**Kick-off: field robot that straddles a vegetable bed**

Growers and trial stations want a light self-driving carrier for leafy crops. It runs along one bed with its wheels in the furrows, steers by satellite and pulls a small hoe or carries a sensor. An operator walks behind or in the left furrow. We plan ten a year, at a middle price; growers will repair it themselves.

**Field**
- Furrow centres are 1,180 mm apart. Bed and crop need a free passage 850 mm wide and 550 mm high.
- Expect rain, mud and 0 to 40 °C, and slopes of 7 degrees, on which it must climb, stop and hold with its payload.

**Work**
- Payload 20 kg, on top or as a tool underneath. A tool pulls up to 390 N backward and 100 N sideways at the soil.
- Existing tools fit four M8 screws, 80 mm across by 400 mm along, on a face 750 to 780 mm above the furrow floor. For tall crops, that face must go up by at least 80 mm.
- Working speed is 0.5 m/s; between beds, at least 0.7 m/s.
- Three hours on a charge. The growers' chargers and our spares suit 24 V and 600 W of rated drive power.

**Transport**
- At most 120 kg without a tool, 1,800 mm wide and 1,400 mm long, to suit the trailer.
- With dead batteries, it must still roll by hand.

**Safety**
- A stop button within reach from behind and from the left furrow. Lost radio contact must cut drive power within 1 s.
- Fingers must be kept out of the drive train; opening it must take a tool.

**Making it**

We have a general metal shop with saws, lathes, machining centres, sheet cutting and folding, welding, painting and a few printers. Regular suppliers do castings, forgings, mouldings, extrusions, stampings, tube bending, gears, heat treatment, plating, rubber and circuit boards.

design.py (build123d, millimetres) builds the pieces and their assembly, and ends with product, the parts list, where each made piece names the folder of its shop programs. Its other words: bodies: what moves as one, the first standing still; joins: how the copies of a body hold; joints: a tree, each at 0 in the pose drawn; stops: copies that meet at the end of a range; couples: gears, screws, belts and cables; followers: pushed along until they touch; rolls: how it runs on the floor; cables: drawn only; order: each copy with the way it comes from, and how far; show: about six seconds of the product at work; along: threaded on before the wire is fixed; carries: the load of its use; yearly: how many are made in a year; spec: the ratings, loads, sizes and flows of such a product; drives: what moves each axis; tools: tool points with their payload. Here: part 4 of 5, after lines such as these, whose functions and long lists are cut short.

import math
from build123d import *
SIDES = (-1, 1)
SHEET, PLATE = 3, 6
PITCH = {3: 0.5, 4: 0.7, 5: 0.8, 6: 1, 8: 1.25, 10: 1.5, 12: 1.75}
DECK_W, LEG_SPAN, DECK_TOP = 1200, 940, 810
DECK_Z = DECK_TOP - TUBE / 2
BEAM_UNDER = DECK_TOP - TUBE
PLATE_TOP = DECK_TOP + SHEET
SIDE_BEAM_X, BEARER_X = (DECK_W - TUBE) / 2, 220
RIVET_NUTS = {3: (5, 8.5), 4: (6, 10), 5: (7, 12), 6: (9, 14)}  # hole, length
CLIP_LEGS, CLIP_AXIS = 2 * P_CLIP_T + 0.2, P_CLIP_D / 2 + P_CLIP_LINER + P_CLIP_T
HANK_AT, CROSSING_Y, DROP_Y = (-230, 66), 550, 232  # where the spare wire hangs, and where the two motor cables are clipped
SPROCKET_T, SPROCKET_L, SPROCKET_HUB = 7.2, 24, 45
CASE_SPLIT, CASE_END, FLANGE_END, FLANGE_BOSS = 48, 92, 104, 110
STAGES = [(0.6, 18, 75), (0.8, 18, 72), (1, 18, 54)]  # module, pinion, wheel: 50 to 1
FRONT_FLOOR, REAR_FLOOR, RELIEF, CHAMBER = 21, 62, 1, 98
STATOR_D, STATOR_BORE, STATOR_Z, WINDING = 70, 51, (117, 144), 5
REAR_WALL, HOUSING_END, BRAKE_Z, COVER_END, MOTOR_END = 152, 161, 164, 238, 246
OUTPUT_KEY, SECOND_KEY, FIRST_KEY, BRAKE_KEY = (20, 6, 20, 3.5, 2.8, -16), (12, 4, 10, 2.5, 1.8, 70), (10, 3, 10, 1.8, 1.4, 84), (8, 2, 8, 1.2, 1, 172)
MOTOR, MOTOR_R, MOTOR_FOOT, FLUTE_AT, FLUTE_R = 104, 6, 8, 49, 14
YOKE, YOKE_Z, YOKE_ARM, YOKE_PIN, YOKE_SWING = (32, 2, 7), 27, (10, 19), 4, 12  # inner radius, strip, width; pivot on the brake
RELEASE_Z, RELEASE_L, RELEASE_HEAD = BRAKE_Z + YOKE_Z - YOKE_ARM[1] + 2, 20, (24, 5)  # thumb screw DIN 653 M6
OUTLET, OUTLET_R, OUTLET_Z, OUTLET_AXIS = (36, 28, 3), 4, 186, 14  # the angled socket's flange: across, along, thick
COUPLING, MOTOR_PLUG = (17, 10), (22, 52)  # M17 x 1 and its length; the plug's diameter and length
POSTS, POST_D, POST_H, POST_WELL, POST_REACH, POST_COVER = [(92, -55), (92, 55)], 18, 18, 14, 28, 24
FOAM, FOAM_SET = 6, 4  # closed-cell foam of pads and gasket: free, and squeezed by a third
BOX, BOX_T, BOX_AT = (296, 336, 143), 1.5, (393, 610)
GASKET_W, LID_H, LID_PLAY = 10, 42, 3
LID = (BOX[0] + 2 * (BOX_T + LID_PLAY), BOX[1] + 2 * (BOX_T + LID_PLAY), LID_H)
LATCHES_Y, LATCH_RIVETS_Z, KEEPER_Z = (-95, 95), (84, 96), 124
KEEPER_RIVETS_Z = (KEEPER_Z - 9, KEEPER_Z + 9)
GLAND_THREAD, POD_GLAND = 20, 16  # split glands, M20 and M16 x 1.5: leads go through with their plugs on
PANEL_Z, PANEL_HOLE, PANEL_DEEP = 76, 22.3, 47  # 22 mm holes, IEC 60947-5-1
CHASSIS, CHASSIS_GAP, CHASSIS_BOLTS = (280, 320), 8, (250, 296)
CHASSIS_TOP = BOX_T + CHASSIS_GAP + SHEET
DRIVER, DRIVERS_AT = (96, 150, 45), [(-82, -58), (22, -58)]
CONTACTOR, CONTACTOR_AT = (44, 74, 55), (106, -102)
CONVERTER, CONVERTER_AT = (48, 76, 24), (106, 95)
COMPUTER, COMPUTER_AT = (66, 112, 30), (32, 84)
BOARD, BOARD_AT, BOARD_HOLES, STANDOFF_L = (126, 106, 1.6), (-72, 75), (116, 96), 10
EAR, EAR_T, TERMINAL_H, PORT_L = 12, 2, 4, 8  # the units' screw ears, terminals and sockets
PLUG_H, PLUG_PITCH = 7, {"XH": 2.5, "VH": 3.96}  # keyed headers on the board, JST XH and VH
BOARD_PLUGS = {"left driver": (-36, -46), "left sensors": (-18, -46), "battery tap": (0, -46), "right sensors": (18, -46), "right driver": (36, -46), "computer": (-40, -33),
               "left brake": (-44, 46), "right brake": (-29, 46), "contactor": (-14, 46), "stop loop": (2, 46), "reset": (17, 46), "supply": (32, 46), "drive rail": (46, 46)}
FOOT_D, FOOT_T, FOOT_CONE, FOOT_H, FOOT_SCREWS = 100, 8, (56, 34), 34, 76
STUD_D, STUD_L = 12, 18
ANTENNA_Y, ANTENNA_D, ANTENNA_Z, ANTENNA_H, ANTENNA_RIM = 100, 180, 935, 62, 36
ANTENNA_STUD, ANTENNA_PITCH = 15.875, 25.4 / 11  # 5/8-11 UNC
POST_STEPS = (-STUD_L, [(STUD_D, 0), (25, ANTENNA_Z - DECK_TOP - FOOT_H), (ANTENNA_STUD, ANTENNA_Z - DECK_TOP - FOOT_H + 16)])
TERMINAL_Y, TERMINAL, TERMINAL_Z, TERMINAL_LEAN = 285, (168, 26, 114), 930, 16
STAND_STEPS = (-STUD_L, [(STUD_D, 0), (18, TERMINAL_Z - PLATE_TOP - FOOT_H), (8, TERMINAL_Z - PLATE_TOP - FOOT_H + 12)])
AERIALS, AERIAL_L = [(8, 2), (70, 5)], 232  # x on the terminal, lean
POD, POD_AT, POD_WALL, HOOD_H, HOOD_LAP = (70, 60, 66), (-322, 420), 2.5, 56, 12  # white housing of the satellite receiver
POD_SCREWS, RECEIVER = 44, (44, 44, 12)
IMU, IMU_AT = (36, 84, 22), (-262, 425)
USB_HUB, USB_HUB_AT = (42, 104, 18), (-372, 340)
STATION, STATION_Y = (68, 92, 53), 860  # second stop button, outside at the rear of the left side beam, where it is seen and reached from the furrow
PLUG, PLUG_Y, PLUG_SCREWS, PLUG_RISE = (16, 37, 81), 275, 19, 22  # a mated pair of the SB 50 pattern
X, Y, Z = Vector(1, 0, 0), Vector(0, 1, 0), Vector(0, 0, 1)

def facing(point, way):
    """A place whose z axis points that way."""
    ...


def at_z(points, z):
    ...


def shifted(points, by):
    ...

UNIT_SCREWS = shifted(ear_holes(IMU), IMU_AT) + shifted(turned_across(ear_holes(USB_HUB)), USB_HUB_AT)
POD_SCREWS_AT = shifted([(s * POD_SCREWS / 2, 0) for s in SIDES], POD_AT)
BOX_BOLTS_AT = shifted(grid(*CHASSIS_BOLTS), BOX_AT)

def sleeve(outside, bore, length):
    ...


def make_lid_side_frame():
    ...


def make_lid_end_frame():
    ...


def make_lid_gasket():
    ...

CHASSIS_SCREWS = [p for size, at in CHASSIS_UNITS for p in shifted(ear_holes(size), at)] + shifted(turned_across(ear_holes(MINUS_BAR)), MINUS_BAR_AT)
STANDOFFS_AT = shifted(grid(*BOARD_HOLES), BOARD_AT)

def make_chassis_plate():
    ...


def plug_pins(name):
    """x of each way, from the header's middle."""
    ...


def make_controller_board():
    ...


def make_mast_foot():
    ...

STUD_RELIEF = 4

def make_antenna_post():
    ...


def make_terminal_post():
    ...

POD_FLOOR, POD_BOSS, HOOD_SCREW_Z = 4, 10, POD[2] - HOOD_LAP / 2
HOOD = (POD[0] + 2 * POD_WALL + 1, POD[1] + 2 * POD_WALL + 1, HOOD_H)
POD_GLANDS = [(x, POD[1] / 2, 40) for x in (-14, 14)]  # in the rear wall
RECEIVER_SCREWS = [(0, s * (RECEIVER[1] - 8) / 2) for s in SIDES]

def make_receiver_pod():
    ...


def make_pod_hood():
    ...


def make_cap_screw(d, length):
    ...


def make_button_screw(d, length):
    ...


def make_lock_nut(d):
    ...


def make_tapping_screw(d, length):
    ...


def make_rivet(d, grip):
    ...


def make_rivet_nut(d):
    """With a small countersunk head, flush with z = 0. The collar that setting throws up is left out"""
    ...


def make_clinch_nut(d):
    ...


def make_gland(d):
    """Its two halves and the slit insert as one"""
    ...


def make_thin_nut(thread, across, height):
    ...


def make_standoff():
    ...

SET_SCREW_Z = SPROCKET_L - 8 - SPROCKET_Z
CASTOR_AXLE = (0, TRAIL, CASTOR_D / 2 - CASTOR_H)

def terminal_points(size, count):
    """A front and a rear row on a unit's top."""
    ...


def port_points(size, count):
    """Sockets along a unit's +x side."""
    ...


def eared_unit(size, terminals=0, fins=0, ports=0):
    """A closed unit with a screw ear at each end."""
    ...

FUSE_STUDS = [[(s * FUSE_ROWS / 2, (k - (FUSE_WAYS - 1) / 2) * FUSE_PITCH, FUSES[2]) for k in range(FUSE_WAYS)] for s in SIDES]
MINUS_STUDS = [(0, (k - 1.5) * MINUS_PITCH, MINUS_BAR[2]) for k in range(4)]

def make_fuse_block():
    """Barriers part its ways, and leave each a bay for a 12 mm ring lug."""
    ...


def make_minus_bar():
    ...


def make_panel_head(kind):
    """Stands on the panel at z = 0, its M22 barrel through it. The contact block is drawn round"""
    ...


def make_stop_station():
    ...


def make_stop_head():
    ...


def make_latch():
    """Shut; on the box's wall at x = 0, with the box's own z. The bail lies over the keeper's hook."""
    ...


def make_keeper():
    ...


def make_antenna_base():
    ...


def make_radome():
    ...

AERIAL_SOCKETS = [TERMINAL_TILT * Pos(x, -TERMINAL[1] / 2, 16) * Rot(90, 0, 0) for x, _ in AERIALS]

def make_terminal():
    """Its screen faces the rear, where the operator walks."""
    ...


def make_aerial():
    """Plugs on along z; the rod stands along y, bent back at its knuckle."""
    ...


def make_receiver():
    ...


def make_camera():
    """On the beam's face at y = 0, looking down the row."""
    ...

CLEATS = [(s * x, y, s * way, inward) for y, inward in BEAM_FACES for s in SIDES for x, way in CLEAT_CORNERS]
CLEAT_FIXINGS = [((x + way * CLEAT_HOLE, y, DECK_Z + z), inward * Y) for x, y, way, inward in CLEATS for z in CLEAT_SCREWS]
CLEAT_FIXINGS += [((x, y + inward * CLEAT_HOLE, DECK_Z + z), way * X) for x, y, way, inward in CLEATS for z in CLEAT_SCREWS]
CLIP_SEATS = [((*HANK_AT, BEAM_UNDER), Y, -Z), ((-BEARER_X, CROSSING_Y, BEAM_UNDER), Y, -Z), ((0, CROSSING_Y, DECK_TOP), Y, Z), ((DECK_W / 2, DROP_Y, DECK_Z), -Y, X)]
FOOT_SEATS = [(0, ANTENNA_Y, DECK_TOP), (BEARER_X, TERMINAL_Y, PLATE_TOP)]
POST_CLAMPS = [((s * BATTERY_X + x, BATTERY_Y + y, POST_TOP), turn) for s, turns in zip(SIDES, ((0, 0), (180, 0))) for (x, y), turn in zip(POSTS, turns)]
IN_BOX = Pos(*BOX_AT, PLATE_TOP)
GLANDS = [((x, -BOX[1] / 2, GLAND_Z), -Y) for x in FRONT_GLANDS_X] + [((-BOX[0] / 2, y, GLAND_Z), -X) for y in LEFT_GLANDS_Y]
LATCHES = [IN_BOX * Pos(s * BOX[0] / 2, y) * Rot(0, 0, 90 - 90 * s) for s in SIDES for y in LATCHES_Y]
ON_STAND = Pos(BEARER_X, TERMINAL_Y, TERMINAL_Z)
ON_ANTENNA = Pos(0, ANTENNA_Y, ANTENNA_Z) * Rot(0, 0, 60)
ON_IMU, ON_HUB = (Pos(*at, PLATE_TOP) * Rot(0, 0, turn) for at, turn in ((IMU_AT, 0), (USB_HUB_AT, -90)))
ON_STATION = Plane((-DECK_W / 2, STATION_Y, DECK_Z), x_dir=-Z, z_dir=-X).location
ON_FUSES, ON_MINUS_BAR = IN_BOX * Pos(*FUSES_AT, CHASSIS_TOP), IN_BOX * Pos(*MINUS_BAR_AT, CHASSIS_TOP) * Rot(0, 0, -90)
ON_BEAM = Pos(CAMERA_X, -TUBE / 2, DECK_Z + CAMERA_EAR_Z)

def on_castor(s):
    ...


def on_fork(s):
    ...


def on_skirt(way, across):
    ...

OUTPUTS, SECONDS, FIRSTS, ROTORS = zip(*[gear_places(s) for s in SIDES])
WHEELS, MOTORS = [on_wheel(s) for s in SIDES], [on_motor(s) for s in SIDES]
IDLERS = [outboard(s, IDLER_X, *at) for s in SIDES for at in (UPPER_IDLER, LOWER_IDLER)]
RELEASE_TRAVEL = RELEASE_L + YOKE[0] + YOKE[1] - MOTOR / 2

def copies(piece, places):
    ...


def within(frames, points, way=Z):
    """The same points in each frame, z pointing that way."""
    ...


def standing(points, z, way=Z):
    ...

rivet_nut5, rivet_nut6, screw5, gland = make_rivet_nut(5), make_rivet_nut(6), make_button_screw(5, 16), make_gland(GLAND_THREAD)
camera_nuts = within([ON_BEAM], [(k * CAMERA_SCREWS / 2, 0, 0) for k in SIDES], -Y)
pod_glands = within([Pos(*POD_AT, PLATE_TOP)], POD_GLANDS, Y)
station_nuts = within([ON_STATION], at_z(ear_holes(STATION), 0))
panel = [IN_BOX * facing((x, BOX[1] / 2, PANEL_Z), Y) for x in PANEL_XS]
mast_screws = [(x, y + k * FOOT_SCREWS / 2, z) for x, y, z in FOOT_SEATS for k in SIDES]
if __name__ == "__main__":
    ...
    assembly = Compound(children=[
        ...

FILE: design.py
        *copies(make_lid_side_frame(), [on_skirt(s * X, LID[0]) for s in SIDES]),  # Lid side frame
        *copies(make_lid_end_frame(), [on_skirt(s * Y, LID[1]) for s in SIDES]),  # Lid end frame
        IN_BOX * Pos(0, 0, BOX[2] + FOAM_SET - FOAM) * make_lid_gasket(),  # Lid gasket-1
        *copies(make_latch(), LATCHES),  # Latch
        *copies(make_rivet(3, 3), within(LATCHES, [(1.5, 0, z) for z in LATCH_RIVETS_Z], X)),  # Latch rivet
        *copies(make_keeper(), LATCHES),  # Latch keeper
        *copies(make_rivet(3, 3), within(LATCHES, [(BOX_T + LID_PLAY + 1.5, 0, z) for z in KEEPER_RIVETS_Z], X)),  # Keeper rivet
        *copies(gland, [IN_BOX * facing(p, way) for p, way in GLANDS]),  # Box gland
        *copies(make_thin_nut(GLAND_THREAD, 26, 5), [IN_BOX * facing(Vector(p) - way * BOX_T, -way) for p, way in GLANDS]),  # Gland nut
        panel[0] * make_panel_head("stop"),  # Stop button-1
        panel[1] * make_panel_head("switch"),  # Isolator-1
        panel[2] * make_panel_head("socket"),  # Charging socket-1
        panel[3] * make_panel_head("reset"),  # Reset button-1
        *copies(make_thin_nut(22, 27, 6), within(panel, [(0, 0, -BOX_T)], -Z)),  # Panel nut
        *copies(sleeve(10, 5.3, CHASSIS_GAP), standing(BOX_BOLTS_AT, PLATE_TOP + BOX_T)),  # Chassis spacer
        IN_BOX * Pos(0, 0, CHASSIS_TOP - SHEET) * make_chassis_plate(),  # Chassis plate-1
        *copies(make_clinch_nut(4), within([IN_BOX], at_z(CHASSIS_SCREWS, CHASSIS_TOP - SHEET), -Z)),  # Chassis nut
        *copies(make_cap_screw(5, 25), standing(BOX_BOLTS_AT, PLATE_TOP + CHASSIS_TOP)),  # Box bolt
        *copies(make_lock_nut(5), standing(BOX_BOLTS_AT, DECK_TOP, -Z)),  # Box nut
        *copies(eared_unit(DRIVER, 6, 9), within([IN_BOX], at_z(DRIVERS_AT, CHASSIS_TOP))),  # Motor driver
        IN_BOX * Pos(*CONTACTOR_AT, CHASSIS_TOP) * eared_unit(CONTACTOR, 2),  # Contactor-1
        ON_FUSES * make_fuse_block(),  # Fuse block-1
        ON_MINUS_BAR * make_minus_bar(),  # Minus bar-1
        IN_BOX * Pos(*CONVERTER_AT, CHASSIS_TOP) * eared_unit(CONVERTER, 2),  # Converter-1
        IN_BOX * Pos(*COMPUTER_AT, CHASSIS_TOP) * eared_unit(COMPUTER, 3, 6),  # Computer-1
        *copies(make_button_screw(4, 8), within([IN_BOX], at_z(CHASSIS_SCREWS, CHASSIS_TOP + EAR_T))),  # Chassis screw
        *copies(make_standoff(), within([IN_BOX], at_z(STANDOFFS_AT, CHASSIS_TOP))),  # Standoff
        IN_BOX * Pos(*BOARD_AT, CHASSIS_TOP + STANDOFF_L) * make_controller_board(),  # Controller board-1
        *copies(make_button_screw(3, 6), within([IN_BOX], at_z(STANDOFFS_AT, CHASSIS_TOP + STANDOFF_L + BOARD[2]))),  # Board screw

        *copies(rivet_nut6, [Pos(x, y, DECK_TOP) for x, y, _ in mast_screws]),  # Foot rivet nut
        *copies(make_mast_foot(), [Pos(p) for p in FOOT_SEATS]),  # Mast foot
        *copies(make_cap_screw(6, 25), [Pos(x, y, z + FOOT_T) for x, y, z in mast_screws]),  # Foot screw
        Pos(0, ANTENNA_Y, DECK_TOP + FOOT_H) * make_antenna_post(),  # Antenna post-1
        ON_ANTENNA * make_antenna_base(),  # Antenna base-1
        Pos(0, ANTENNA_Y, ANTENNA_Z) * make_radome(),  # Antenna radome-1
        Pos(BEARER_X, TERMINAL_Y, PLATE_TOP + FOOT_H) * make_terminal_post(),  # Terminal post-1
        ON_STAND * make_terminal(),  # Radio terminal-1
        *copies(make_aerial(), [ON_STAND * socket * Rot(0, 0, -lean) for socket, (_, lean) in zip(AERIAL_SOCKETS, AERIALS)]),  # Aerial
        Pos(*POD_AT, PLATE_TOP) * make_receiver_pod(),  # Receiver pod-1
        *copies(make_tapping_screw(4.2, 13), standing(POD_SCREWS_AT, DECK_TOP, -Z)),  # Pod screw
        Pos(*POD_AT, PLATE_TOP + POD_FLOOR + POD_BOSS) * make_receiver(),  # Satellite receiver-1
        *copies(make_tapping_screw(2.9, 9.5), standing(shifted(RECEIVER_SCREWS, POD_AT), PLATE_TOP + POD_FLOOR + POD_BOSS + BOARD[2])),  # Receiver screw
        *copies(make_gland(POD_GLAND), pod_glands),  # Pod gland
        *copies(make_thin_nut(POD_GLAND, 22, 5), within(pod_glands, [(0, 0, -POD_WALL)], -Z)),  # Pod gland nut
        Pos(*POD_AT, PLATE_TOP + POD[2] - HOOD_LAP) * make_pod_hood(),  # Pod hood-1
        *copies(make_tapping_screw(2.9, 9.5), [facing((POD_AT[0] + s * HOOD[0] / 2, POD_AT[1], PLATE_TOP + HOOD_SCREW_Z), s * X) for s in SIDES]),  # Hood screw
        ON_IMU * eared_unit(IMU, ports=1),  # Inertial sensor-1
        ON_HUB * eared_unit(USB_HUB, ports=3),  # USB hub-1
        ON_STATION * make_stop_station(),  # Stop station-1
        ON_STATION * Pos(0, 0, STATION[2]) * make_stop_head(),  # Stop station button-1
        *copies(make_rivet_nut(4), station_nuts),  # Station rivet nut
        *copies(make_button_screw(4, 12), within(station_nuts, [(0, 0, EAR_T)])),  # Station screw
        *copies(make_button_screw(4, 12), standing(UNIT_SCREWS, PLATE_TOP + EAR_T)),  # Unit screw
        *copies(make_lock_nut(4), standing(UNIT_SCREWS, DECK_TOP, -Z)),  # Unit nut
        ON_BEAM * make_camera(),  # Camera-1
        *copies(rivet_nut5, camera_nuts),  # Camera rivet nut
        *copies(screw5, within(camera_nuts, [(0, 0, EAR_T)])),  # Camera screw
    ])


# ---------------------------------------------------------------- the product
TUBE_ALLOY, BAR_ALLOY, SHEET_ALLOY, STEEL, GEAR_STEEL = "aluminium 6063-T6", "aluminium 6061-T6", "aluminium 5052-H32", "mild steel S235", "case-hardening steel 16MnCr5"
BLACK = "#1d2228 paint"
MOTOR_UNIT = "frameless brushless motor 70 x 27, 24 V 300 W, 3000 rpm, 0.96 N m, Hall sensors"
# Slope: 8 degrees at most, for 103 kg with or without payload and at any leg setting. The computer reads the inertial sensor, ramps to a stop there, and only lets the robot back out.
# Nose up, with payload and the castors swung round, the braked tyres need a friction of 0.34 (soil gives 0.4 to 0.6); the brakes hold 388 N against 168.
# Nose down, on raised legs, the castors lift at 0.26 g, and the ramps keep to 0.15 g. Both brakes, dropped at 0.81 m/s, stop it within 0.2 m with the castors down; 20 % too strong, they let them hop by 2.4 degrees.
BRAKE_UNIT = "spring-applied brake 0.5 N m, 24 V 9 W, bore 8, with flange and hand release"
CONNECTOR_UNIT = "circular motor connector M17, keyed, angled flange socket with gasket and leads, and plug, 3 x 20 A + 9 x 2 A, IP67"
ENCODER_UNIT = "magnetic ring encoder 5 V, ring 20 x 8, reader 35 x 25 with top lead, 256 steps"
CASTOR_UNIT = "swivel castor, top plate 140 x 110, pneumatic wheel 2.50-4, 220 x 65, 75 kg"
ANTENNA_UNIT = "survey GNSS antenna 180, 5/8-11 UNC mount, TNC"
STATION_UNIT = "enclosed emergency stop with screw ears, 2 NC 24 V 3 A, IP65"
LATCH_UNIT = "toggle latch 50 x 22 with keeper, stainless, 300 N"
CLIP_UNIT = "P-clip 10 mm, band 12 wide, rubber-lined steel, M5"
IDLER_UNIT = "idler roller 50 x 7 for chain 08B-1, hardened tread, on a sealed ball bearing of bore 8"


def made(material, finish, *names, **more):
    return {name: {"folder": name.lower().replace(" ", "_"), "material": material, "finish": finish, **more} for name in names}


def standard(size, *names, **more):
    plated = {"finish": "zinc steel"} if size.startswith(("ISO4762", "ISO7380")) else {}
    return {name: {"bought": size, **plated, **more} for name in names}


def unit(name, what, material, finish, grams, **more):
    return {name: {"bought": what, "material": material, "finish": finish, "grams": grams, **more}}


def thread(d, start, end, male=False, pitch=None):
    return {"male": male, "d": d, "pitch": pitch or PITCH[d], "from": list(start), "to": list(end)}


def rings(name):
    return [f"{name} bearing inner ring", f"{name} bearing outer ring"]


def rivet_nuts(d, grams, *names):
    return standard(f"blind rivet nut M{d}, small countersunk head, steel", *names, material="zinc steel", finish="zinc steel", grams=grams, threads=[thread(d, (0, 0, -d), (0, 0, -RIVET_NUTS[d][1]))])


def stud_threads(shaft, top_pitch=None):
    (low, z0), (_, z1), (high, z2) = shaft[1]
    return [thread(low, (0, 0, shaft[0]), (0, 0, z0 - STUD_RELIEF), True), thread(high, (0, 0, z2), (0, 0, z1 + STUD_RELIEF), True, top_pitch)]


BARREL = [thread(22, (0, 0, 0), (0, 0, -14), True, 1.5)]
PIECES = {
    **made(TUBE_ALLOY, "anodised aluminium", "Front beam", "Rear beam", "Left side beam", "Right side beam", "Left bearer", "Right bearer", "Middle bearer", "Cleat"),
    **made(BAR_ALLOY, "anodised aluminium", "Leg head", "Leg sleeve", "Lower leg", "Hoop", "Inner rail", "Outer rail", "Bearer block", "Hoop plug"),
    **made(TUBE_ALLOY, "aluminium", "Rim"),
    **made(SHEET_ALLOY, "anodised aluminium", "Left deck plate", "Right deck plate", "Gusset", "Castor top plate", "Castor under plate", "Motor plate", "Box lid", "Tool plate"),
    **made(SHEET_ALLOY, "aluminium", "Lid side frame", "Lid end frame"),
    **made(SHEET_ALLOY, "aluminium", "Chassis plate", "Encoder plate"),
    **made(SHEET_ALLOY, BLACK, "Battery tray"),
    **made(SHEET_ALLOY, "#4a5470 paint", "Control box"),
    **made(BAR_ALLOY, "aluminium", "Track bar", "Motor flange", "End plug"),
    **made(BAR_ALLOY, "aluminium", "Antenna post", threads=stud_threads(POST_STEPS, ANTENNA_PITCH)),
    **made(BAR_ALLOY, "aluminium", "Terminal post", threads=stud_threads(STAND_STEPS)),
    **made(BAR_ALLOY, BLACK, "Mast foot", threads=[thread(STUD_D, (0, 0, FOOT_H), (0, 0, 0))]),
    **made(BAR_ALLOY, BLACK, "Hub", "Battery clamp"),
    **made(BAR_ALLOY, "#28303c paint", "Front gear case", "Rear gear case", "Stator housing", "Brake cover", "End cap"),
    **made("aluminium A356", "#2a2c34 paint", "Wheel centre"),
    **made(STEEL, "zinc steel", "Axle plate", "Guide plate"),
    **made(STEEL, "#28303c paint", "Motor bracket"),
    **made("steel C45", "blackened steel", "Wheel sprocket"),
    **made("alloy steel 42CrMo4", "zinc steel", "Axle"),
    **made("stainless steel 303", "stainless steel", "Axle spacer", "Bearing spacer", "Idler spacer"),
    **made(GEAR_STEEL, "steel", "Output gear shaft", "Second pinion shaft", "First pinion shaft", "Rotor shaft", "Second gear", "First gear"),
    **made("acetal (POM)", "white plastic", "Chain divider"),
    **made("PA12", "white plastic", "Receiver pod", "Pod hood"),
    **made("foam", "black rubber", "Lid gasket", "Battery pad"),
    **made("FR4", "green", "Controller board"),
    # the chain guards are UV-stabilised PETG, which bears chain oil
    **made("PET", "clear", "Left upper chain guard", "Left lower chain guard", "Right upper chain guard", "Right lower chain guard"),
    **standard("ISO7380 M3x6", "Board screw"), **standard("ISO7380 M4x8", "Chassis screw"), **standard("ISO7380 M4x12", "Unit screw", "Outlet screw", "Station screw"),
    **standard("ISO7380 M3x16", "Strip screw"), **standard("ISO7380 M4x20", "Guard screw"), **standard("ISO7380 M6x30", "Battery clamp screw"),
    **standard("ISO7380 M5x16", "Deck screw", "Camera screw", "Clip screw"), **standard("ISO7380 M5x55", "Bearer screw"), **standard("ISO7380 M6x35", "Rail screw", "Divider screw"),
    **standard("ISO7380 M8x55", "Track bar screw", "Hoop screw", "Leg bolt"),
    **standard("ISO4762 M3x10", "Reader screw"), **standard("ISO4762 M3x25", "Plug screw"), **standard("ISO4762 M3x45", "Brake screw"), **standard("ISO4762 M4x90", "Cover screw"),
    **standard("ISO4762 M5x25", "Box bolt"), **standard("ISO4762 M5x45", "Sprocket screw"), **standard("ISO4762 M6x20", "Cleat screw"),
    **standard("ISO4762 M6x25", "Foot screw"), **standard("ISO4762 M6x45", "Motor plate bolt"), **standard("ISO4762 M6x50", "Head bolt", finish="blackened steel"),
    **standard("ISO4762 M6x75", "Case screw"), **standard("ISO4762 M8x20", "Gearhead screw"),
    **standard("ISO4017 M8x25", "Bracket bolt"), **standard("ISO4017 M8x40", "Idler bolt"), **standard("ISO4017 M8x65", "Clamp bolt", finish="blackened steel"), **standard("ISO4017 M10x25", "Castor bolt"),
    **standard("ISO4026 M3x4", "Encoder set screw"), **standard("ISO4026 M6x10", "Sprocket set screw"), **standard("ISO4017 M8x65", "Lower idler bolt"),
    **standard("CLINCH M4", "Chassis nut"), **standard("CLINCH M6", "Battery clamp nut"), **standard("ISO10511 M4", "Unit nut"), **standard("ISO7040 M5", "Box nut", "Clip nut"), **standard("ISO7040 M6", "Head nut", "Motor plate nut"),
    **standard("ISO7040 M8", "Leg nut", "Clamp nut", "Idler nut", "Bracket nut"), **standard("ISO7040 M10", "Castor nut", "Axle nut"),
    **standard("ISO7089 M6", "Rail washer"), **standard("ISO7089 M8", "Track bar washer", "Idler washer", "Bracket washer"), **standard("ISO7089 M10", "Axle washer"),
    **standard("TAPPING 2.9x9.5", "Receiver screw", "Hood screw"), **standard("TAPPING 4.2x13", "Pod screw"),
    **standard("RIVET 3x3", "Keeper rivet", "Latch rivet"), **standard("ISO2338 5x12", "Dowel"),
    **unit("Pod gland", "split cable gland M16 x 1.5 with slit insert, IP65", "PC", "black plastic", 8, threads=[thread(POD_GLAND, (0, 0, 0), (0, 0, -8), True, 1.5)]),
    # the box's last gland has a two-hole insert, for stop cable and battery tap
    **unit("Box gland", "split cable gland M20 x 1.5 with slit insert, IP65", "PC", "black plastic", 12, threads=[thread(GLAND_THREAD, (0, 0, 0), (0, 0, -8), True, 1.5)]),
    **standard("BEARING 6000", *rings("Wheel"), *rings("Pinion"), *rings("Rotor rear")), **standard("BEARING 6002", *rings("Output rear"), *rings("Rotor front")),
    **standard("BEARING 6004", *rings("Output front")), **standard("BEARING 698", *rings("Layshaft")),
    **rivet_nuts(6, 3.4, "Cleat rivet nut", "Foot rivet nut"), **rivet_nuts(5, 1.6, "Deck rivet nut", "Clip rivet nut", "Camera rivet nut"), **rivet_nuts(3, 0.7, "Plug rivet nut"),
    **rivet_nuts(4, 1.1, "Station rivet nut", "Guard rivet nut"),
    **unit("Output wave washer", "wave spring washer for bearing 6201, 31.6 x 26.4 x 0.4, 50 N", "spring steel", "bright steel", 0.74, flexible=True),
    **unit("Layshaft wave washer", "wave spring washer for bearing 626, 18.6 x 15.3 x 0.25, 25 N", "spring steel", "bright steel", 0.17, flexible=True),
    **unit("Rotor wave washer", "wave spring washer for bearing 6000, 25.6 x 21.4 x 0.3, 40 N", "spring steel", "bright steel", 0.37, flexible=True),
    **unit("P-clip band", CLIP_UNIT, "zinc steel", "zinc steel", 5.4), **unit("P-clip liner", CLIP_UNIT, "rubber", "black rubber", 1.1, flexible=True),
    **unit("Output key", "parallel key DIN6885 A 6 x 6 x 20", "steel C45", "steel", 5.3), **unit("Second key", "parallel key DIN6885 A 4 x 4 x 10", "steel C45", "steel", 1.1),
    **unit("First key", "parallel key DIN6885 A 3 x 3 x 10", "steel C45", "steel", 0.7), **unit("Brake key", "parallel key DIN6885 A 2 x 2 x 8", "steel C45", "steel", 0.2),
    **unit("Crush sleeve", "spacer sleeve 12 x 8.4 x 38", BAR_ALLOY, "aluminium", 6), **unit("Chassis spacer", "spacer sleeve 10 x 5.3 x 8", BAR_ALLOY, "aluminium", 1.2),
    **unit("Leg spacer", "spacer sleeve 12 x 8.4 x 38", BAR_ALLOY, "aluminium", 6), **unit("Idler sleeve", "spacer sleeve 12 x 8.4 x 25", BAR_ALLOY, "aluminium", 3.9),
    **unit("Bearer sleeve", "spacer sleeve 8 x 5.3 x 38", BAR_ALLOY, "aluminium", 2.9), **unit("Rail sleeve", "spacer sleeve 12 x 6.4 x 25", BAR_ALLOY, "aluminium", 5.5),
    **unit("Divider washer", "large washer ISO7093 M6, 18 x 6.4 x 1.6", "zinc steel", "zinc steel", 2.8), **unit("Guard washer", "large washer ISO7093 M4, 12 x 4.3 x 1", "zinc steel", "zinc steel", 0.8),
    **unit("Lead bush", "plain nylon bush 12 x 10.6 x 12", "PA6", "black plastic", 0.35), **unit("Outlet bush", "plain nylon bush 14 x 12.6 x 11", "PA6", "black plastic", 0.4),
    **unit("Standoff", "hexagon standoff M3 x 10, male and female", "brass", "nickel", 2, threads=[thread(3, (0, 0, 0), (0, 0, -6), True), thread(3, (0, 0, STANDOFF_L), (0, 0, STANDOFF_L - 7))]),
    **unit("Gland nut", "split gland locknut M20 x 1.5", "PA6", "black plastic", 2, threads=[thread(GLAND_THREAD, (0, 0, 0), (0, 0, 5), pitch=1.5)]),
    **unit("Pod gland nut", "split gland locknut M16 x 1.5", "PA6", "black plastic", 1.5, threads=[thread(POD_GLAND, (0, 0, 0), (0, 0, 5), pitch=1.5)]),
    **unit("Panel nut", "panel nut M22 x 1.5", "PA6", "black plastic", 2, threads=[thread(22, (0, 0, 0), (0, 0, 6), pitch=1.5)]),
    **unit("Tube plug", "tube end plug for tube 40 x 40 x 2", "polyethylene", "black plastic", 9),
    **unit("Shaft seal", "rotary shaft seal 20 x 35 x 7, type AS, nbr", "rubber NBR", "black rubber", 10),
    **unit("Tyre", "knobbed tyre 54-406 (20 x 2.125), 2.5 bar", "rubber NR", "#3a3029 rubber", 850),
    **unit("Inner tube", "inner tube 54-406 with car valve", "butyl rubber", "black rubber", 170),
    **unit("Chain", "roller chain 08B-1, simplex, 94 pitches, with connecting link", "steel", "grey steel", 835),
    **unit("Motor sprocket", "sprocket 08B-1, 18 teeth, bore 20, keyway 6, hardened teeth", "steel C45", "steel", 370,
           threads=[thread(6, (SPROCKET_HUB / 2, 0, SET_SCREW_Z), (OUTPUT_KEY[0] / 2 + OUTPUT_KEY[4], 0, SET_SCREW_Z))]),
    **unit("Idler inner ring", IDLER_UNIT, "steel", "steel", 4), **unit("Idler roller", IDLER_UNIT, "steel C45", "blackened steel", 95),
    **unit("Stator", MOTOR_UNIT, "laminated silicon steel", "steel", 240), **unit("Stator windings", MOTOR_UNIT, "copper, potted", "copper", 80),
    **unit("Hall board", MOTOR_UNIT, "glass-epoxy board", "green", 4), **unit("Rotor", MOTOR_UNIT, "steel ring with neodymium magnets", "nickel", 158),
    **unit("Brake flange", BRAKE_UNIT, STEEL, "steel", 52), **unit("Brake disc", BRAKE_UNIT, "steel hub, disc with linings", "black", 25), **unit("Brake body", BRAKE_UNIT, STEEL, "zinc steel", 305),
    **unit("Brake yoke", BRAKE_UNIT, STEEL, "zinc steel", 15),
    **unit("Release screw", "knurled thumb screw M6 x 20, low, head 24 x 5, with nylon locking and sealing patch", "stainless steel 303", "stainless steel", 22, threads=[thread(6, (0, 0, 0), (0, 0, -RELEASE_L), True)]),
    **unit("Phase terminal strip", "push-in terminal strip, 3 poles, 2.5 mm2, 24 A", "PA6", "grey plastic", 8),
    **unit("Signal terminal strip", "push-in terminal strip, 9 poles, pitch 3.5, 1 mm2, 6 A", "PA6", "grey plastic", 10),
    **unit("Motor socket", CONNECTOR_UNIT, "zinc", "black", 55, threads=[thread(COUPLING[0], (0, -OUTLET[1] / 2 - COUPLING[1], OUTLET_AXIS), (0, -OUTLET[1] / 2, OUTLET_AXIS), True, 1)]),
    **unit("Motor plug", CONNECTOR_UNIT, "zinc", "black", 45, threads=[thread(COUPLING[0], (0, 0, 1), (0, 0, COUPLING[1]), pitch=1)]),
    **unit("Encoder ring", ENCODER_UNIT, STEEL, "black", 29, threads=[thread(3, (7.5, 0, 14), (4, 0, 14))]), **unit("Encoder reader", ENCODER_UNIT, "zinc", "zinc", 32),
    **unit("Castor plate", CASTOR_UNIT, "zinc steel", "zinc steel", 600), **unit("Castor fork", CASTOR_UNIT, "zinc steel", "zinc steel", 760), **unit("Castor wheel", CASTOR_UNIT, "rubber", "#3a3029 rubber", 1100),
    **unit("Battery", "sealed lead-acid battery 12 V 60 Ah, LN2, 242 x 175 x 190", "PP", "#262e35 plastic", 16500),
    **unit("Minus clamp", "battery post clamp with M6 stud", "brass", "grey", 45),
    **unit("Fused plus clamp", "covered battery post clamp with a 50 A fuse and a 1 A fused tap", "brass", "black plastic", 75),
    **unit("Battery plug", "two-pole battery plug and socket 50 A, keyed", "PC", "black plastic", 60),
    **unit("Latch", LATCH_UNIT, "stainless steel 304", "stainless steel", 14), **unit("Latch keeper", LATCH_UNIT, "stainless steel 304", "stainless steel", 6),
    **unit("Stop button", "emergency stop, M22 barrel, 40 mm head, twist release, 2 NC 24 V 3 A", "PA6", "red plastic", 50, threads=BARREL),
    **unit("Reset button", "push button, M22 barrel, 1 changeover contact 24 V 3 A, IP65", "PA6", "blue plastic", 30, threads=BARREL),
    **unit("Isolator", "battery isolator switch 22 mm, 32 V 50 A", "PA6", "red plastic", 70, threads=BARREL),
    **unit("Charging socket", "charging socket 22 mm with cap, 2 poles, 15 A", "PA6", "black plastic", 30, threads=BARREL),
    **unit("Stop station", STATION_UNIT, "PC", "yellow plastic", 120, threads=[thread(22, (0, 0, STATION[2]), (0, 0, STATION[2] - 18), pitch=1.5)]),
    **unit("Stop station button", STATION_UNIT, "PA6", "red plastic", 30, threads=BARREL),
    **unit("Motor driver", "brushless motor driver 24 V, 20 A, 30 A peak, Hall inputs, on its heat sink", "aluminium", "black", 650),
    **unit("Contactor", "DC contactor 80 A, coil 24 V 6 W", "PA6", "black plastic", 300),
    **unit("Fuse block", "fuse block, 5 ways with barriers: 2 x 25 A, 1 A, 3 A, 15 A", "PA6", "black plastic", 155),
    **unit("Minus bar", "busbar 100 A with 4 studs on an insulating base", "PA6", "black plastic", 60),
    **unit("Converter", "DC-DC converter 24 V to 5 V 8 A", "aluminium", "aluminium", 110),
    **unit("Computer", "single-board computer 5 V 10 W in a finned case, USB ports of 1.5 A, 5 V serial port with a handshake line", "aluminium", "dark grey", 220),
    **unit("Antenna base", ANTENNA_UNIT, "aluminium", "dark grey paint", 330, threads=[thread(ANTENNA_STUD, (0, 0, 0), (0, 0, 20), pitch=ANTENNA_PITCH)]),
    **unit("Antenna radome", ANTENNA_UNIT, "ASA", "white plastic", 150),
    **unit("Radio terminal", "radio terminal with 7 inch screen, 5 V 6 W, IP65", "ASA", "black plastic", 480, threads=[thread(8, (0, 0, 0), (0, 0, 16))]),
    **unit("Aerial", "rod aerial with knuckle and push-on QMA plug", "ASA", "black plastic", 25),
    **unit("Satellite receiver", "RTK GNSS receiver module 5 V 1 W, USB", "FR4", "blue", 20),
    **unit("Inertial sensor", "inertial sensor 9 axes, 5 V 0.5 W, USB, IP65", "aluminium", "#3f7fc0 paint", 70),
    **unit("USB hub", "USB hub 4 ports, 5 V, IP65", "ASA", "black plastic", 70),
    **unit("Camera", "USB camera 5 V 1 W with bracket, IP65", "ASA", "black plastic", 55),
}


def each(name, first, last=None):
    return [f"{name}-{n}" for n in range(first, (last or first) + 1)]


def of(k, name, count=1):
    """The copies that side k (0 left, 1 right) has, of count a side."""
    return each(name, k * count + 1, (k + 1) * count)


def one_each(k, *names):
    return [f"{name}-{k + 1}" for name in names]


def bearing(name, n):
    return [f"{ring}-{n}" for ring in rings(name)]


def put(names, way=None, travel=None):
    names = [names] if isinstance(names, str) else list(names)
    return {"put": names} if way is None else {"put": names, "from": list(way), "travel": travel}


def put_along(names, *moves):
    return {"put": names, "path": [list(move) for move in moves]}


def group(name, *steps):
    return {"group": name, "steps": list(steps)}


def gearmotor_steps(k, out):
    """The bearings are pressed on their shafts, and slide into the cases; grease holds the wave washers in their seats.
    The layshafts' rear bearings follow their gears, while the front case is still off and an anvil backs each shaft's front end."""
    lay = 3 * k
    return [
        put(of(k, "Rear gear case")), put(of(k, "Dowel", 4)[2:], out, 15), put(of(k, "Output wave washer"), -out, 15),
        group(f"output {k}", put(of(k, "Output gear shaft")), put(bearing("Output front", k + 1), -out, 55), put(bearing("Output rear", k + 1), out, 15)), put(f"@output {k}", -out, 15),
        group(f"second shaft {k}", put(of(k, "Second pinion shaft")), put(bearing("Pinion", k + 1), -out, 15)), put(f"@second shaft {k}", -out, 135), put(of(k, "Second key"), key_way(SECONDS[k]), 8),
        group(f"first shaft {k}", put(of(k, "First pinion shaft")), put(bearing("Layshaft", lay + 2), -out, 15)), put(f"@first shaft {k}", out, 50),
        put(of(k, "Second gear"), out, 45), put(of(k, "First key"), key_way(FIRSTS[k]), 8), put(of(k, "First gear"), out, 30),
        put(bearing("Layshaft", lay + 1), out, 15), put(bearing("Layshaft", lay + 3), out, 15),
        group(f"front case {k}", put(of(k, "Front gear case")), put(of(k, "Dowel", 4)[:2], out, 15)), put(f"@front case {k}", -out, 90), put(of(k, "Shaft seal"), -out, 45),
        group(f"flange {k}", put(of(k, "Motor flange")), put(of(k, "Layshaft wave washer", 2), -out, 15)), put(f"@flange {k}", out, 20),
        group(f"rotor {k}", put(of(k, "Rotor shaft")), put(of(k, "Rotor"), out, 110), put(bearing("Rotor front", k + 1), -out, 40), put(bearing("Rotor rear", k + 1), out, 75)), put(f"@rotor {k}", out, 45),
        group(f"stator {k}", put(of(k, "Stator housing")), put(of(k, "Rotor wave washer"), -out, 65), put(one_each(k, "Stator", "Stator windings", "Hall board"), -out, 55)),
        put(f"@stator {k}", out, 125), put(of(k, "Case screw", 4), out, 140), put(of(k, "Lead bush"), out, 20),
        put(of(k, "Brake key"), key_way(ROTORS[k]), 10), put(one_each(k, "Brake flange", "Brake disc", "Brake body", "Brake yoke"), out, 65), put(of(k, "Encoder plate"), out, 30), put(of(k, "Brake screw", 3), out, 55),
        put(of(k, "Encoder ring"), out, 30), put(of(k, "Encoder set screw"), key_way(ROTORS[k]), 10), put(of(k, "Encoder reader"), out, 30), put(of(k, "Reader screw", 2), out, 20),
        put(one_each(k, "Phase terminal strip", "Signal terminal strip"), out, 25), put(of(k, "Strip screw", 4), out, 25), put(of(k, "Brake cover"), out, 70), put(of(k, "Release screw"), -Z, 25),
        put(of(k, "Outlet bush"), Z, 15), put(of(k, "Motor socket"), Z, 10), put(of(k, "Outlet screw", 2), Z, 25),  # its leads are pushed into the strips through the cover's open end
        put(of(k, "End cap"), out, 10), put(of(k, "Cover screw", 4), out, 100), put(of(k, "End plug"), out, 15),
    ]


def key_way(place):
    return Plane(place).x_dir


def rail_sleeves(k, rail):
    """Those that lie across this rail, then its two upright ones."""
    across, upright_ones = of(k, "Rail sleeve", 6), of(k + 3, "Rail sleeve", 4)
    return across[:4] + upright_ones[:2] if rail == "Inner rail" else across[4:] + upright_ones[2:]


def side_steps(k, s):
    out, legs, hand = s * X, (2 * k + 1, 2 * k + 2), ("Left", "Right")[k]
    return [
        put(f"Lower leg-{legs[0]}"), put(of(k, "Inner rail"), Y, 20), put(f"Lower leg-{legs[1]}", Y, 20),
        put(rail_sleeves(k, "Inner rail")[:4] + of(k, "Idler sleeve"), -out, 30), put(rail_sleeves(k, "Inner rail")[4:], Z, 30),
        put(of(k, "Guard rivet nut", 4)[:2], Z, 20), put(of(k, "Guard rivet nut", 4)[2:], -Z, 20),
        group(f"outer frame {k}", put(f"Hoop-{legs[0]}"), put(of(k, "Outer rail"), Y, 20), put(f"Hoop-{legs[1]}", Y, 20), put(of(k, "Hoop plug", 2), -out, 30),
              put(rail_sleeves(k, "Outer rail")[:2], out, 30), put(rail_sleeves(k, "Outer rail")[2:], Z, 30)),
        *[step for n in legs for step in (group(f"leg top {n}", put(f"Leg head-{n}"), put(f"Leg sleeve-{n}", -Z, 20), put(f"Gusset-{n}", -out - Z, 20)), put(f"@leg top {n}", Z, 220))],
        put(of(k, "Leg spacer", 4), out, 45), put(of(k, "Leg bolt", 4), -out, 60), put(of(k, "Leg nut", 4), out, 20),
        put(of(k + 4, "Crush sleeve", 2), out, 45), put(f"@outer frame {k}", out, 30), put(of(k, "Hoop screw", 2), -out, 60),
        put(of(k, "Motor plate"), Z, 20), put(of(k, "Motor plate bolt", 4), Z, 50), put(of(k + 3, "Rail washer", 4), -Z, 20), put(of(k, "Motor plate nut", 4), -Z, 20),
        group(f"castor {k}", put(of(k, "Castor under plate")), put(one_each(k, "Castor plate", "Castor fork", "Castor wheel"), -Z, 20), *[put_along(of(k, "Castor bolt", 4)[n::2], -Z * 28, way * X * 80) for n, way in enumerate(SIDES)],
              put(of(k, "Castor nut", 4), Z, 20)),
        put(f"@castor {k}", -Z, 30), put(of(k, "Castor top plate"), Z, 20), put(of(k, "Clamp bolt", 4), -Z, 70), put(of(k, "Clamp nut", 4), Z, 35),
        put(of(k, "Axle plate", 2), -Z, 60), put(of(k, "Guide plate"), out, 20),
        *[step for name in ("Rail washer", "Rail screw") for step in (put(of(k, name, 6)[:4], -out, 40), put(of(k, name, 6)[4:], out, 40))],
        put(of(k, "Idler spacer", 2), out, 20), *[put([f"Idler inner ring-{n}", f"Idler roller-{n}"], out, 20) for n in legs], put(one_each(k, "Idler bolt", "Lower idler bolt"), out, 70),
        put(of(k, "Chain divider"), out, 30), put(of(k, "Divider washer", 2), out, 10), put(of(k, "Divider screw", 2), out, 38),
        put(of(k, "Idler washer", 2), -out, 20), put(of(k, "Idler nut", 2), -out, 20),
        put(of(k, "Motor bracket"), Z, 20), put(of(k, "Bracket bolt", 4), Z, 30), put(of(k, "Bracket washer", 4), -Z, 20), put(of(k, "Bracket nut", 4), -Z, 20),
        group(f"gearmotor {k}", *gearmotor_steps(k, out)), put(f"@gearmotor {k}", out, 125), put(of(k, "Gearhead screw", 4), -out, 25),
        put(of(k, "Output key"), key_way(OUTPUTS[k]), 8), put(of(k, "Motor sprocket"), -out, 35), put(of(k, "Sprocket set screw"), key_way(OUTPUTS[k]), 15),
        group(f"wheel {k}", put(of(k, "Wheel centre")), put(of(k, "Rim"), out, 50), put(of(k, "Hub"), -out, 70), put(of(k, "Wheel sprocket"), -out, 15), put(of(k, "Sprocket screw", 6), -out, 50),
              put(bearing("Wheel", legs[0]), -out, 20), put(of(k, "Bearing spacer"), out, 95), put(bearing("Wheel", legs[1]), out, 20), put(of(k, "Axle"), out, 140),
              put(f"Axle spacer-{legs[0]}", -out, 45), put(f"Axle spacer-{legs[1]}", out, 45),
              {"put": of(k, "Inner tube"), "in_place": "threaded"}, {"put": of(k, "Tyre"), "in_place": "opened"}),  # both are levered over the rim
        put(f"@wheel {k}", -Z, 330), *[put(f"{name}-{n}", way, 25) for n, way in zip(legs, (-out, out)) for name in ("Axle washer", "Axle nut")],
        {"put": of(k, "Chain"), "in_place": "threaded"},  # and closed by its connecting link
        put_along([f"{hand} upper chain guard-1"], Z * 98, Y * 25 + Z * 8, Y * 40 + Z * 50), *[put(of(k, name, 4)[:2], Z, 25) for name in ("Guard washer", "Guard screw")],
        put(f"{hand} lower chain guard-1", -Z, 170), *[put(of(k, name, 4)[2:], -Z, 25) for name in ("Guard washer", "Guard screw")],
    ]


def by_way(name, ways, travel):
    """One step for each way from which copies of this piece come."""
    return [put([f"{name}-{n + 1}" for n, w in enumerate(ways) if w == way], way, travel) for way in (X, -X, Y, -Y) if way in ways]


DECK_PLATES = ["Left deck plate-1", "Right deck plate-1"]
CLEAT_WAYS, GLAND_WAYS = [way for _, way in CLEAT_FIXINGS], [way for _, way in GLANDS]
ORDER = [
    put("Front beam-1"), put(each("Bearer sleeve", 1, 2), Y, 45), put(["Left side beam-1", "Right side beam-1", "Left bearer-1", "Right bearer-1"], Y, 20),
    group("middle bearer", put("Middle bearer-1"), put("Bearer block-1", -Y, 30), put("Bearer block-2", Y, 30), put(each("Tool plate", 1, 2), -Z, 20)), put("@middle bearer", Y, 20),
    group("rear beam", put("Rear beam-1"), put(each("Bearer sleeve", 3, 4), -Y, 45)), put("@rear beam", Y, 20),
    *by_way("Cleat rivet nut", CLEAT_WAYS, 20), put(each("Cleat", 1, len(CLEATS)), Z, 40), *by_way("Cleat screw", CLEAT_WAYS, 25),
    put(each("Bearer screw", 1, 2), -Y, 60), put(each("Bearer screw", 3, 4), Y, 60), put(each("Tube plug", 1, 2), -X, 15), put(each("Tube plug", 3, 4), X, 15),
    put(each("Crush sleeve", 1, 8), Z, 45), put(each("Track bar", 1, 4), -Z, 20), put(each("Track bar washer", 1, 8), Z, 10), put(each("Track bar screw", 1, 8), Z, 60),
    put(each("Foot rivet nut", 1, 4) + each("Deck rivet nut", 1, 12), Z, 20), put(each("Camera rivet nut", 1, 2), -Y, 20), put(each("Plug rivet nut", 1, 2), X, 20),
    put(each("Station rivet nut", 1, 2), -X, 20),
    *[put([f"{name}-{n}" for name in names], way, 40) for n, (_, _, way) in enumerate(CLIP_SEATS, 1) for names in (["Clip rivet nut"], ["P-clip band", "P-clip liner"], ["Clip screw"])],
    *[step for k, plate in enumerate(DECK_PLATES) for step in (group(f"deck plate {k}", put(plate), put(of(k, "Battery clamp nut", 4), -Z, 10)), put(f"@deck plate {k}", Z, 20))],
    put(each("Deck screw", 1, 12), Z, 20), put(["P-clip band-5", "P-clip liner-5"], -Z, 40), put("Clip screw-5", -Z, 40), put("Clip nut-1", Z, 20),
    put("Control box-1", Z, 20), put(each("Chassis spacer", 1, 4), Z, 150),
    group("chassis", put("Chassis plate-1"), put(each("Chassis nut", 1, len(CHASSIS_SCREWS)), -Z, 10),
          put([*each("Motor driver", 1, 2), "Contactor-1", "Fuse block-1", "Minus bar-1", "Converter-1", "Computer-1"], Z, 20), put(each("Chassis screw", 1, len(CHASSIS_SCREWS)), Z, 70),
          put(each("Standoff", 1, 4), Z, 15), put("Controller board-1", Z, 20), put(each("Board screw", 1, 4), Z, 15)),
    put("@chassis", Z, 150), put(each("Box bolt", 1, 4), Z, 160), put(each("Box nut", 1, 4), -Z, 15),
    *by_way("Box gland", GLAND_WAYS, 15), *by_way("Gland nut", [-way for way in GLAND_WAYS], 10),
    put(["Stop button-1", "Isolator-1", "Charging socket-1", "Reset button-1"], Y, 50), put(each("Panel nut", 1, 4), -Y, 50),
    group("lid", put("Box lid-1"), put("Lid gasket-1", -Z, 50), *by_way("Lid side frame", [-X, X], 10), *by_way("Lid end frame", [-Y, Y], 10),
          *by_way("Latch keeper", [-X, -X, X, X], 10), *by_way("Keeper rivet", [-X] * 4 + [X] * 4, 10)),
    put("@lid", Z, 50), *by_way("Latch", [-X, -X, X, X], 20), *by_way("Latch rivet", [-X] * 4 + [X] * 4, 15),  # drawn shut, the latches come last; they are riveted to the empty box
    put(each("Mast foot", 1, 2), Z, 20), put(each("Foot screw", 1, 4), Z, 40), put(["Antenna post-1", "Terminal post-1"], Z, 30),
    put(["Antenna base-1", "Antenna radome-1"], Z, 30), put("Radio terminal-1", Z, 20), put(each("Aerial", 1, 2), Plane(AERIAL_SOCKETS[0]).z_dir, 20),
    put(["Receiver pod-1", "Inertial sensor-1", "USB hub-1"], Z, 20), put(each("Unit screw", 1, 4), Z, 20), put(each("Unit nut", 1, 4), -Z, 15), put(each("Pod screw", 1, 2), -Z, 20),
    put(["Stop station-1", "Stop station button-1"], -X, 20), put(each("Station screw", 1, 2), -X, 20),
    put("Satellite receiver-1", Z, 60), put(each("Receiver screw", 1, 2), Z, 65), put(each("Pod gland", 1, 2), Y, 15), put_along(each("Pod gland nut", 1, 2), -Y * 10, Z * 40),
    put("Pod hood-1", Z, 20), *by_way("Hood screw", [-X, X], 15),
    put("Camera-1", -Y, 20), put(each("Camera screw", 1, 2), -Y, 20), put("Battery plug-1", X, 20), put(each("Plug screw", 1, 2), X, 30),
    *[step for k, s in enumerate(SIDES) for step in (group(f"side unit {k}", *side_steps(k, s)), put(f"@side unit {k}", -Z, 65))],
    put(each("Head bolt", 1, 16), -Y, 55), put(each("Head nut", 1, 16), Y, 15), *by_way("Motor plug", [X, -X], 12),
    put(each("Battery tray", 1, 2), Z, 20), put(each("Battery pad", 1, 4), Z, 20), put(each("Battery", 1, 2), Z, 30),
    *[put_along(each("Battery clamp", 1, 4)[n::2], Z * 20, way * Y * 8, Z * 200) for n, way in enumerate(SIDES)], put(each("Battery clamp screw", 1, 8), Z, 40),
    put(each("Minus clamp", 1, 2) + each("Fused plus clamp", 1, 2), Z, 25),
]


def set_in(name, count, *beams):
    """So many rivet nuts in each of these beams, in turn."""
    return [[nut, f"{beam}-1", "crimp"] for k, beam in enumerate(beams) for nut in of(k, name, count)]


BODIES, JOINTS, COUPLES, DRIVES, STOPS, FOLLOWERS = {"frame": []}, [], [], [], [], []

# All welds are TIG, made in a jig. Screws and studs in metal threads take thread locker, all but the release screws and the guard screws, which have a nylon patch. The gearmotor's joint faces take liquid gasket, its gear rooms grease.
# The bolts and rivets that pass the control box's walls are set in sealant.
JOINS = [
    *[[piece, "Middle bearer-1", "weld"] for piece in each("Bearer block", 1, 2) + each("Tool plate", 1, 2)],
    *[[f"Tube plug-{n}", beam, "press"] for n, beam in enumerate(["Front beam-1", "Rear beam-1"] * 2, 1)],
    *set_in("Cleat rivet nut", 2, *["Front beam"] * 6, *["Rear beam"] * 6, *["Left side beam", "Left bearer", "Middle bearer", "Right side beam", "Right bearer", "Middle bearer"] * 2),
    *set_in("Deck rivet nut", 3, "Left bearer", "Left side beam", "Right bearer", "Right side beam"), *set_in("Foot rivet nut", 2, "Middle bearer", "Right bearer"),
    *set_in("Clip rivet nut", 1, "Left bearer", "Left bearer", "Middle bearer", "Right side beam"), *set_in("Camera rivet nut", 2, "Front beam"), *set_in("Plug rivet nut", 2, "Right side beam"),
    *set_in("Station rivet nut", 2, "Left side beam"), *[[nut, f"Inner rail-{k + 1}", "crimp"] for k in (0, 1) for nut in of(k, "Guard rivet nut", 4)],
    *[[nut, plate, "press"] for k, plate in enumerate(DECK_PLATES) for nut in of(k, "Battery clamp nut", 4)],
    *[[tube, f"{rail}-{k + 1}", "weld"] for k in (0, 1) for rail in ("Inner rail", "Outer rail") for tube in rail_sleeves(k, rail)],
    *[[f"Idler sleeve-{n}", f"Inner rail-{n}", "weld"] for n in (1, 2)],
    *[[frame, "Box lid-1", "glue"] for frame in each("Lid side frame", 1, 2) + each("Lid end frame", 1, 2)],
    *[[nut, "Chassis plate-1", "press"] for nut in each("Chassis nut", 1, len(CHASSIS_SCREWS))],
    *[[f"{a}-{n}", f"{b}-{n}", "weld"] for n in range(1, 5) for a, b in (("Leg sleeve", "Leg head"), ("Gusset", "Leg head"), ("Gusset", "Leg sleeve"), ("Hoop plug", "Hoop"))],
    *[[f"{rail}-{(n + 1) // 2}", f"{post}-{n}", "weld"] for n in range(1, 5) for rail, post in (("Inner rail", "Lower leg"), ("Outer rail", "Hoop"))],
    *[[f"{clamp}-{n}", f"Battery-{n}", "clamp"] for n in (1, 2) for clamp in ("Minus clamp", "Fused plus clamp")],
    *[[aerial, "Radio terminal-1", "press"] for aerial in each("Aerial", 1, 2)],  # the plug's own sleeve snaps on
    ["Lid gasket-1", "Box lid-1", "glue"], *[[f"Battery pad-{n}", f"Battery tray-{(n + 1) // 2}", "glue"] for n in range(1, 5)],
]
for k, (s, side) in enumerate(zip(SIDES, ("left", "right"))):
    lay_inner = of(k, "Pinion bearing inner ring") + of(k, "Layshaft bearing inner ring", 3)
    release, yoke, released = f"{side} release screw", f"{side} brake yoke", 360 * RELEASE_TRAVEL / PITCH[6]
    wheel, output, second, first, rotor, swivel, castor = (f"{side} {name}" for name in ("wheel", "output", "second layshaft", "first layshaft", "rotor", "swivel", "castor wheel"))
    BODIES |= {
        wheel: one_each(k, "Wheel centre", "Rim", "Tyre", "Inner tube", "Hub", "Wheel sprocket") + of(k, "Sprocket screw", 6) + of(k, "Wheel bearing outer ring", 2),
        output: one_each(k, "Output gear shaft", "Output key", "Motor sprocket", "Sprocket set screw", "Output front bearing inner ring", "Output rear bearing inner ring"),
        second: one_each(k, "Second pinion shaft", "Second key", "Second gear") + lay_inner[:2],
        first: one_each(k, "First pinion shaft", "First key", "First gear") + lay_inner[2:],
        rotor: one_each(k, "Rotor shaft", "Rotor", "Brake key", "Brake disc", "Encoder ring", "Encoder set screw", "Rotor front bearing inner ring", "Rotor rear bearing inner ring"),
        swivel: of(k, "Castor fork"), castor: of(k, "Castor wheel"), release: of(k, "Release screw"), yoke: of(k, "Brake yoke"),
    }
    JOINTS += [{"name": name, "type": "hinge", "on": "frame", "moves": name, "at": list((place * Pos(0, 0, z)).position), "axis": [1, 0, 0]}
               for name, place, z in ((wheel, WHEELS[k], 0), (output, OUTPUTS[k], FRONT_FLOOR), (second, SECONDS[k], CASE_SPLIT), (first, FIRSTS[k], REAR_FLOOR), (rotor, ROTORS[k], STATOR_Z[0]))]
    JOINTS += [{"name": swivel, "type": "hinge", "on": "frame", "moves": swivel, "at": list(on_castor(s).position), "axis": [0, 0, 1]},
               {"name": castor, "type": "hinge", "on": swivel, "moves": castor, "at": list((on_fork(s) * Pos(CASTOR_AXLE)).position), "axis": list(key_way(on_fork(s)))}]
    JOINTS += [{"name": release, "type": "screw", "on": "frame", "moves": release, "at": list((MOTORS[k] * Pos(0, -MOTOR / 2, RELEASE_Z)).position), "axis": [0, 0, 1], "pitch": PITCH[6], "range": [0, released]},
               {"name": yoke, "type": "hinge", "on": "frame", "moves": yoke, "at": list((MOTORS[k] * Pos(0, 0, BRAKE_Z + YOKE_Z)).position), "axis": [0, s, 0], "range": [0, YOKE_SWING]}]
    STOPS += [{"joint": release, "at": released, "between": one_each(k, "Release screw", "Brake cover")}]
    FOLLOWERS += [{"joint": yoke, "between": one_each(k, "Brake yoke", "Release screw"), "toward": -1}]
    COUPLES += [{"follows": output, "drive": wheel, "between": one_each(k, "Motor sprocket", "Wheel sprocket"), "belt": f"Chain-{k + 1}"}]
    for n, idler in enumerate((f"{side} upper idler", f"{side} lower idler"), 2 * k + 1):
        BODIES[idler] = [f"Idler roller-{n}"]
        JOINTS += [{"name": idler, "type": "hinge", "on": "frame", "moves": idler, "at": list(IDLERS[n - 1].position), "axis": [1, 0, 0]}]
        COUPLES += [{"follows": idler, "drive": wheel, "between": [f"Idler roller-{n}", f"Wheel sprocket-{k + 1}"], "belt": f"Chain-{k + 1}", "crossed": True}]
    COUPLES += [{"follows": fast, "drive": slow, "ratio": -big / small, "between": one_each(k, *pair)} for fast, slow, (_, small, big), pair in zip(
        (rotor, first, second), (first, second, output), STAGES, (("Rotor shaft", "First gear"), ("First pinion shaft", "Second gear"), ("Second pinion shaft", "Output gear shaft")))]
    # 0.96 N m (1.15 at the drivers' limit of 20 A) x 50 x 2 x 0.8 efficiency; 3000 rpm / 100 = 30 rpm = 0.81 m/s. The drivers' ramps keep slowing and reversing to 0.15 g.
    DRIVES += [{"joint": wheel, "by": one_each(k, "Stator", "Rotor"), "rated": 75, "peak": 90, "speed": 180, "brake": True}]
    JOINS += [[*one_each(k, a, b), how] for a, b, how in (
        ("Rim", "Wheel centre", "weld"), ("Shaft seal", "Front gear case", "press"), ("Stator", "Stator housing", "glue"), ("Rotor", "Rotor shaft", "glue"),
        ("End plug", "End cap", "press"), ("Lead bush", "Stator housing", "glue"), ("Outlet bush", "Brake cover", "glue"),
        ("Second gear", "Second pinion shaft", "press"), ("First gear", "First pinion shaft", "glue"),
        ("Output front bearing inner ring", "Output gear shaft", "press"), ("Output rear bearing inner ring", "Output gear shaft", "press"),
        ("Rotor front bearing inner ring", "Rotor shaft", "press"), ("Rotor rear bearing inner ring", "Rotor shaft", "press"))]
    JOINS += [[ring, f"{shaft}-{k + 1}", "press"] for ring, shaft in zip(lay_inner, ["Second pinion shaft"] * 2 + ["First pinion shaft"] * 2)]
    JOINS += [[dowel, f"{case}-{k + 1}", "press"] for dowel, case in zip(of(k, "Dowel", 4), ["Front gear case"] * 2 + ["Rear gear case"] * 2)]
    JOINS += [[ring, f"Hub-{k + 1}", "press"] for ring in of(k, "Wheel bearing outer ring", 2)]


def cable(d, finish, *corners):
    """Runs from the first point to the last, and rounds the corners between them as widely as it can."""
    points = [Vector(p) for p in corners]
    legs = [b - a for a, b in zip(points, points[1:])]
    room = [leg.length / (1 if k in (0, len(legs) - 1) else 2) for k, leg in enumerate(legs)]
    ways = [leg.normalized() for leg in legs]
    stations = [(points[0], ways[0])]
    for k, corner in enumerate(points[1:-1]):
        reach, a, b = min(room[k], room[k + 1]), ways[k], ways[k + 1]
        stations += [(corner - a * reach, a), (corner + (b - a) * reach / (2 + (a + b).length), (a + b).normalized()), (corner + b * reach, b)]
    stations.append((points[-1], ways[-1]))
    kept = [s for s, following in zip(stations, stations[1:]) if (s[0] - following[0]).length > 1] + stations[-1:]
    return {"d": d, "finish": finish, "through": [["frame", [round(v, 2) for v in p], [round(v, 3) for v in way]] for p, way in kept]}


def point(frame, *p):
    return (frame * Pos(*p)).position


def boxed(x, y, z):
    return point(IN_BOX, x, y, z)


def terminals(size, at, count):
    return [[boxed(x + at[0], y + at[1], CHASSIS_TOP + z + TERMINAL_H) for x, y, z in row] for row in terminal_points(size, count)]


def header(name):
    return boxed(*shifted([BOARD_PLUGS[name]], BOARD_AT)[0], CHASSIS_TOP + STANDOFF_L + BOARD[2] + PLUG_H)


def pins(name, count):
    return [header(name) + X * x for x in plug_pins(name)[:count]]


def onto(end, height):
    """Comes down on a terminal from that height in the box."""
    return [(end.X, end.Y, PLATE_TOP + height), end]


def hop(d, finish, a, b, height):
    return cable(d, finish, *reversed(onto(a, height)), *onto(b, height))


def from_panel(x, across, reach):
    """Leaves the back of a switch or socket in the rear wall."""
    return [boxed(x + across, BOX[1] / 2 - PANEL_DEEP - out, PANEL_Z) for out in (0, reach)]


def gland_way(n, outside, inside):
    p, way = GLANDS[n]
    return [point(IN_BOX, Vector(p) + way * reach) for reach in (outside, -inside)]


def from_port(frame, size, count, n, reach):
    return [point(frame, Vector(port_points(size, count)[n]) + X * out) for out in (PORT_L, PORT_L + reach)]


def from_post(n, reach):
    p, turn = POST_CLAMPS[n]
    return [point(Pos(p) * Rot(0, 0, turn), POST_REACH + out, 0, 6) for out in (0, reach)]


def at_plug(s, z, reach):
    return [(DECK_W / 2 + PLUG[0] / 2, PLUG_Y + s * 9, z + out) for out in (0, reach)]


def into_pod(n, reach):
    x, y, z = POD_GLANDS[n]
    return [point(Pos(*POD_AT, PLATE_TOP), *p) for p in ((x, y + reach, z), (x, 0, z), (x, 0, POD_FLOOR + POD_BOSS + RECEIVER[2]))]


def in_hank_clip(x, aside, lift=0):
    return (x, HANK_AT[1] + aside, UNDER_CLIPS_Z + lift)


def hank(aside, width, drop, turns, lean=38):
    """Spare length, hung in loops that all pass through one clip and fan out below."""
    left, right, corners = HANK_AT[0] - width / 2, HANK_AT[0] + width / 2, []
    for k in range(turns):
        below = [(x - lean + way * 4 * k, HANK_AT[1] + aside * (2 + 3 * k), UNDER_CLIPS_Z - drop + 8 * k) for x, way in ((left, 1), (right, -1))]
        corners += [in_hank_clip(left, aside, 1.5 * (k - 1)), *below, in_hank_clip(right, aside, 1.5 * k)]
    return corners


UNDER_CLIPS_Z, TOP_CLIP_Z, SIDE_CLIP_X, RISER_Z = BEAM_UNDER - CLIP_AXIS, DECK_TOP + CLIP_AXIS, DECK_W / 2 + CLIP_AXIS, DECK_TOP - CLIP_AXIS
OUTDOOR = 6  # over the weatherproof sheath of the battery leads and of the cables that enter the box
RED, BLACK_WIRE, BROWN, GREY = "#c8202c plastic", "black rubber", "#7a3b2e plastic", "grey plastic"
LEFT_DRIVER, RIGHT_DRIVER = (terminals(DRIVER, at, 6) for at in DRIVERS_AT)  # front row: U, V, W, Hall A, B, C; rear row: ground, PWM, direction, enable, plus, minus
COIL, CONTACTS = terminals(CONTACTOR, CONTACTOR_AT, 2)[::-1]
FUSE_OUT, FUSE_IN = ([point(ON_FUSES, x, y, z + TERMINAL_H) for x, y, z in row] for row in FUSE_STUDS)
RAIL_FUSE, LOGIC_FUSE, CHARGING_FUSE = 2, 3, 4  # the drivers have the first two ways
MINUS = [point(ON_MINUS_BAR, x, y, z + TERMINAL_H) for x, y, z in MINUS_STUDS]
CONVERTER_IN, CONVERTER_OUT = terminals(CONVERTER, CONVERTER_AT, 2)
COMPUTER_USB, COMPUTER_REAR = terminals(COMPUTER, COMPUTER_AT, 3)
PLUG_TOP, PLUG_UNDER = DECK_Z + PLUG_RISE, DECK_Z + PLUG_RISE - PLUG[2]
STOP_PINS, RESET_PINS = pins("stop loop", 4), pins("reset", 3)
PHASE_D, SIGNAL_D, BLUE = 2.8, 1.1, "blue plastic"  # 2.5 and 0.2 mm2
PHASES = [BROWN, BLACK_WIRE, GREY]
# The plug's nine small contacts, and the signal strip's poles: encoder A and B; 5 V and ground, which encoder and Hall sensors share; Hall A, B and C; the brake's two
SIGNALS = ["white plastic", "green plastic", RED, BLACK_WIRE, BLUE, BLUE, BLUE, "yellow plastic", "yellow plastic"]
ENCODER_POLES, HALL_POLES, BRAKE_POLES = range(0, 4), range(2, 7), range(7, 9)


def side_by_side(count, d):
    return [(k - (count - 1) / 2) * (d + 0.1) for k in range(count)]
